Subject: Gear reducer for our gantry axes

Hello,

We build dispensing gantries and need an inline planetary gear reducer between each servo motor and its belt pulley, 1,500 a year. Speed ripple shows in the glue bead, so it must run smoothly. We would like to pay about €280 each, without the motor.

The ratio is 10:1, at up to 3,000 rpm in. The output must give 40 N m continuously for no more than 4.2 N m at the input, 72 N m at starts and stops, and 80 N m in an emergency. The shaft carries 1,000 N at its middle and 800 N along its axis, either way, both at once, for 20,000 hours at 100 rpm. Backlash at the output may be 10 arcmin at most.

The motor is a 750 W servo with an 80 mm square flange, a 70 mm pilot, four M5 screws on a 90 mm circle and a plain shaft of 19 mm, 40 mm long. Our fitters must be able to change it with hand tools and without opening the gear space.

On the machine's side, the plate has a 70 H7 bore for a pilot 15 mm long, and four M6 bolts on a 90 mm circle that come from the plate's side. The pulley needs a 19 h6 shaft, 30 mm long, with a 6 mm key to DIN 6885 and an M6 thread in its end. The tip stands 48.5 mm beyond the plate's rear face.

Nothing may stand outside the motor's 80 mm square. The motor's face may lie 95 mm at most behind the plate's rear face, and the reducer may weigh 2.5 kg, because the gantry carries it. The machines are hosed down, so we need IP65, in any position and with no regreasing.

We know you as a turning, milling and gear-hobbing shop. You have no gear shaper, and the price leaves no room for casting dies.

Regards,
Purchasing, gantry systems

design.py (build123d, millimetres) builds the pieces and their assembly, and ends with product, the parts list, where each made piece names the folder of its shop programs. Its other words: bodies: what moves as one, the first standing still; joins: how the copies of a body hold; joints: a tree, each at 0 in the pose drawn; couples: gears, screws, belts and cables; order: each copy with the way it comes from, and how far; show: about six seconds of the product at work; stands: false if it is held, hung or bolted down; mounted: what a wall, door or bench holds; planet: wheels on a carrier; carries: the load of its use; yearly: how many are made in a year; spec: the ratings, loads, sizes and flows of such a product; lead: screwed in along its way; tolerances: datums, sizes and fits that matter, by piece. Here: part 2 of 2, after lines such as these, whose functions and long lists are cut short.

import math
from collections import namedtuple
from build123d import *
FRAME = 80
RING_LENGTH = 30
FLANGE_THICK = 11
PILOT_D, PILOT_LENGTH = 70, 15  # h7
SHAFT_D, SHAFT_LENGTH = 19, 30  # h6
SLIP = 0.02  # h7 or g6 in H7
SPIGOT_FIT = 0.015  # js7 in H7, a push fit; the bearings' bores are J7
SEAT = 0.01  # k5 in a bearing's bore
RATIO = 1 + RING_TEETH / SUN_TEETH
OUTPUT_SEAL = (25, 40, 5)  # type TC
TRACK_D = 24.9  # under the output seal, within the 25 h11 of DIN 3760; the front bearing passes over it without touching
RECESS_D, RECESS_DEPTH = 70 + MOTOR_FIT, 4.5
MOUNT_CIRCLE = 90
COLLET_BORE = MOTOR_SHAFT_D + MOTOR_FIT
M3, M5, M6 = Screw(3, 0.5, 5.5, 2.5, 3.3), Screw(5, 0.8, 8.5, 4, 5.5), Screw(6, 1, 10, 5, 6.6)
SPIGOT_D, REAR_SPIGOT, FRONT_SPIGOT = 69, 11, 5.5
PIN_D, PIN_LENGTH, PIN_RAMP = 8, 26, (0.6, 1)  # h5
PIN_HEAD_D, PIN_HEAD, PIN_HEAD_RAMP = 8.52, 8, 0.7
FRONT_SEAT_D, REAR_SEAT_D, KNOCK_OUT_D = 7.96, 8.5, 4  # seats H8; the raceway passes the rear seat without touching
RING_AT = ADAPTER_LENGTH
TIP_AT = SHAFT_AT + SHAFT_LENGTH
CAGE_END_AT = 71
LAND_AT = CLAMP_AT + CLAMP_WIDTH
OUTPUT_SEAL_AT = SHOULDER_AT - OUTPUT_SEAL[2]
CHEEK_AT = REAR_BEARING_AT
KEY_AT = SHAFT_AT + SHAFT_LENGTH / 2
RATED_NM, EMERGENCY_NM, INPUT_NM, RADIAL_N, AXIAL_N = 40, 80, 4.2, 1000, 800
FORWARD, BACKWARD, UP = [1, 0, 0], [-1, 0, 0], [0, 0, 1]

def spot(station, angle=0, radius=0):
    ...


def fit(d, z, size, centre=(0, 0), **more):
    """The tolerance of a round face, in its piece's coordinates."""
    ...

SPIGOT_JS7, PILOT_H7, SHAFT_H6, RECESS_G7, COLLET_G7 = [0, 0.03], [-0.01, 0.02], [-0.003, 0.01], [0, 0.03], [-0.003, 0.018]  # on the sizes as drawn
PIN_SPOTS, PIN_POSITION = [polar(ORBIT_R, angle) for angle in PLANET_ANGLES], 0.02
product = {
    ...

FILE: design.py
    # The fits that hold the pins, centre the gears, and mate with seal, motor and machine
    "tolerances": {
        "Carrier": {"features": [
            fit(SHAFT_D - SEAT, KEY_AT - CHEEK_AT, SHAFT_H6),
            fit(TRACK_D, OUTPUT_SEAL_AT + OUTPUT_SEAL[2] / 2 - CHEEK_AT, "h7"),
            *[fit(REAR_SEAT_D, PIN_HEAD / 2, "H8", centre, position=PIN_POSITION) for centre in PIN_SPOTS],
            *[fit(FRONT_SEAT_D, CAGE_END_AT - CHEEK_AT, "H8", centre, position=PIN_POSITION) for centre in PIN_SPOTS],
        ]},
        "Planet pin": {"features": [fit(PIN_HEAD_D, PIN_HEAD / 2, "h5"), fit(PIN_D, PIN_LENGTH / 2, "h5")]},
        "Ring housing": {"features": [fit(SPIGOT_D, z, "H7") for z in (REAR_SPIGOT / 2, RING_LENGTH - FRONT_SPIGOT / 2)]},
        "Motor adapter": {"features": [fit(SPIGOT_D - SPIGOT_FIT, RING_AT + REAR_SPIGOT / 2, SPIGOT_JS7), fit(RECESS_D, RECESS_DEPTH / 2, RECESS_G7)]},
        "Output housing": {"features": [fit(SPIGOT_D - SPIGOT_FIT, -FRONT_SPIGOT / 2, SPIGOT_JS7), fit(PILOT_D - SLIP, FLANGE_THICK + PILOT_LENGTH / 2, PILOT_H7)]},
        "Input hub": {"features": [fit(COLLET_BORE, LAND_AT, COLLET_G7)]},
    },
    "stands": False,
    "mounted": ["Output housing-1"],  # by four M6 bolts, which go through the machine's plate into the flange
    "carries": [{"on": ["Carrier-1"], "newtons": RADIAL_N}],
    "spec": {
        "size": [TIP_AT, FRAME, FRAME],
        "grams": 2250,
        "ip": 65,  # the gear case by itself; the clamp's room only with a motor fitted on liquid sealant
        "mates": [["Output housing-1", f"PCD {MOUNT_CIRCLE}"], ["Motor adapter-1", f"PCD {MOUNT_CIRCLE}"], ["Carrier-1", f"M{M6.d}"]],
        # The motor is the buyer's: "rated" is the input that the reducer is rated for
        "work": [{"drive": "input", "by": "motor", "out": "output", "travel": 360 / RATIO, "newtons": 1000 * RATED_NM, "rated": 1000 * INPUT_NM}],
        "loads": [
            {"joint": "output", "newton_metres": EMERGENCY_NM},
            {"on": "Carrier-1", "newtons": RADIAL_N, "way": [0, 0, -1], "at": spot(KEY_AT)},
            *[{"on": "Carrier-1", "newtons": AXIAL_N, "way": way, "at": spot(TIP_AT)} for way in (BACKWARD, FORWARD)],
        ],
    },
}
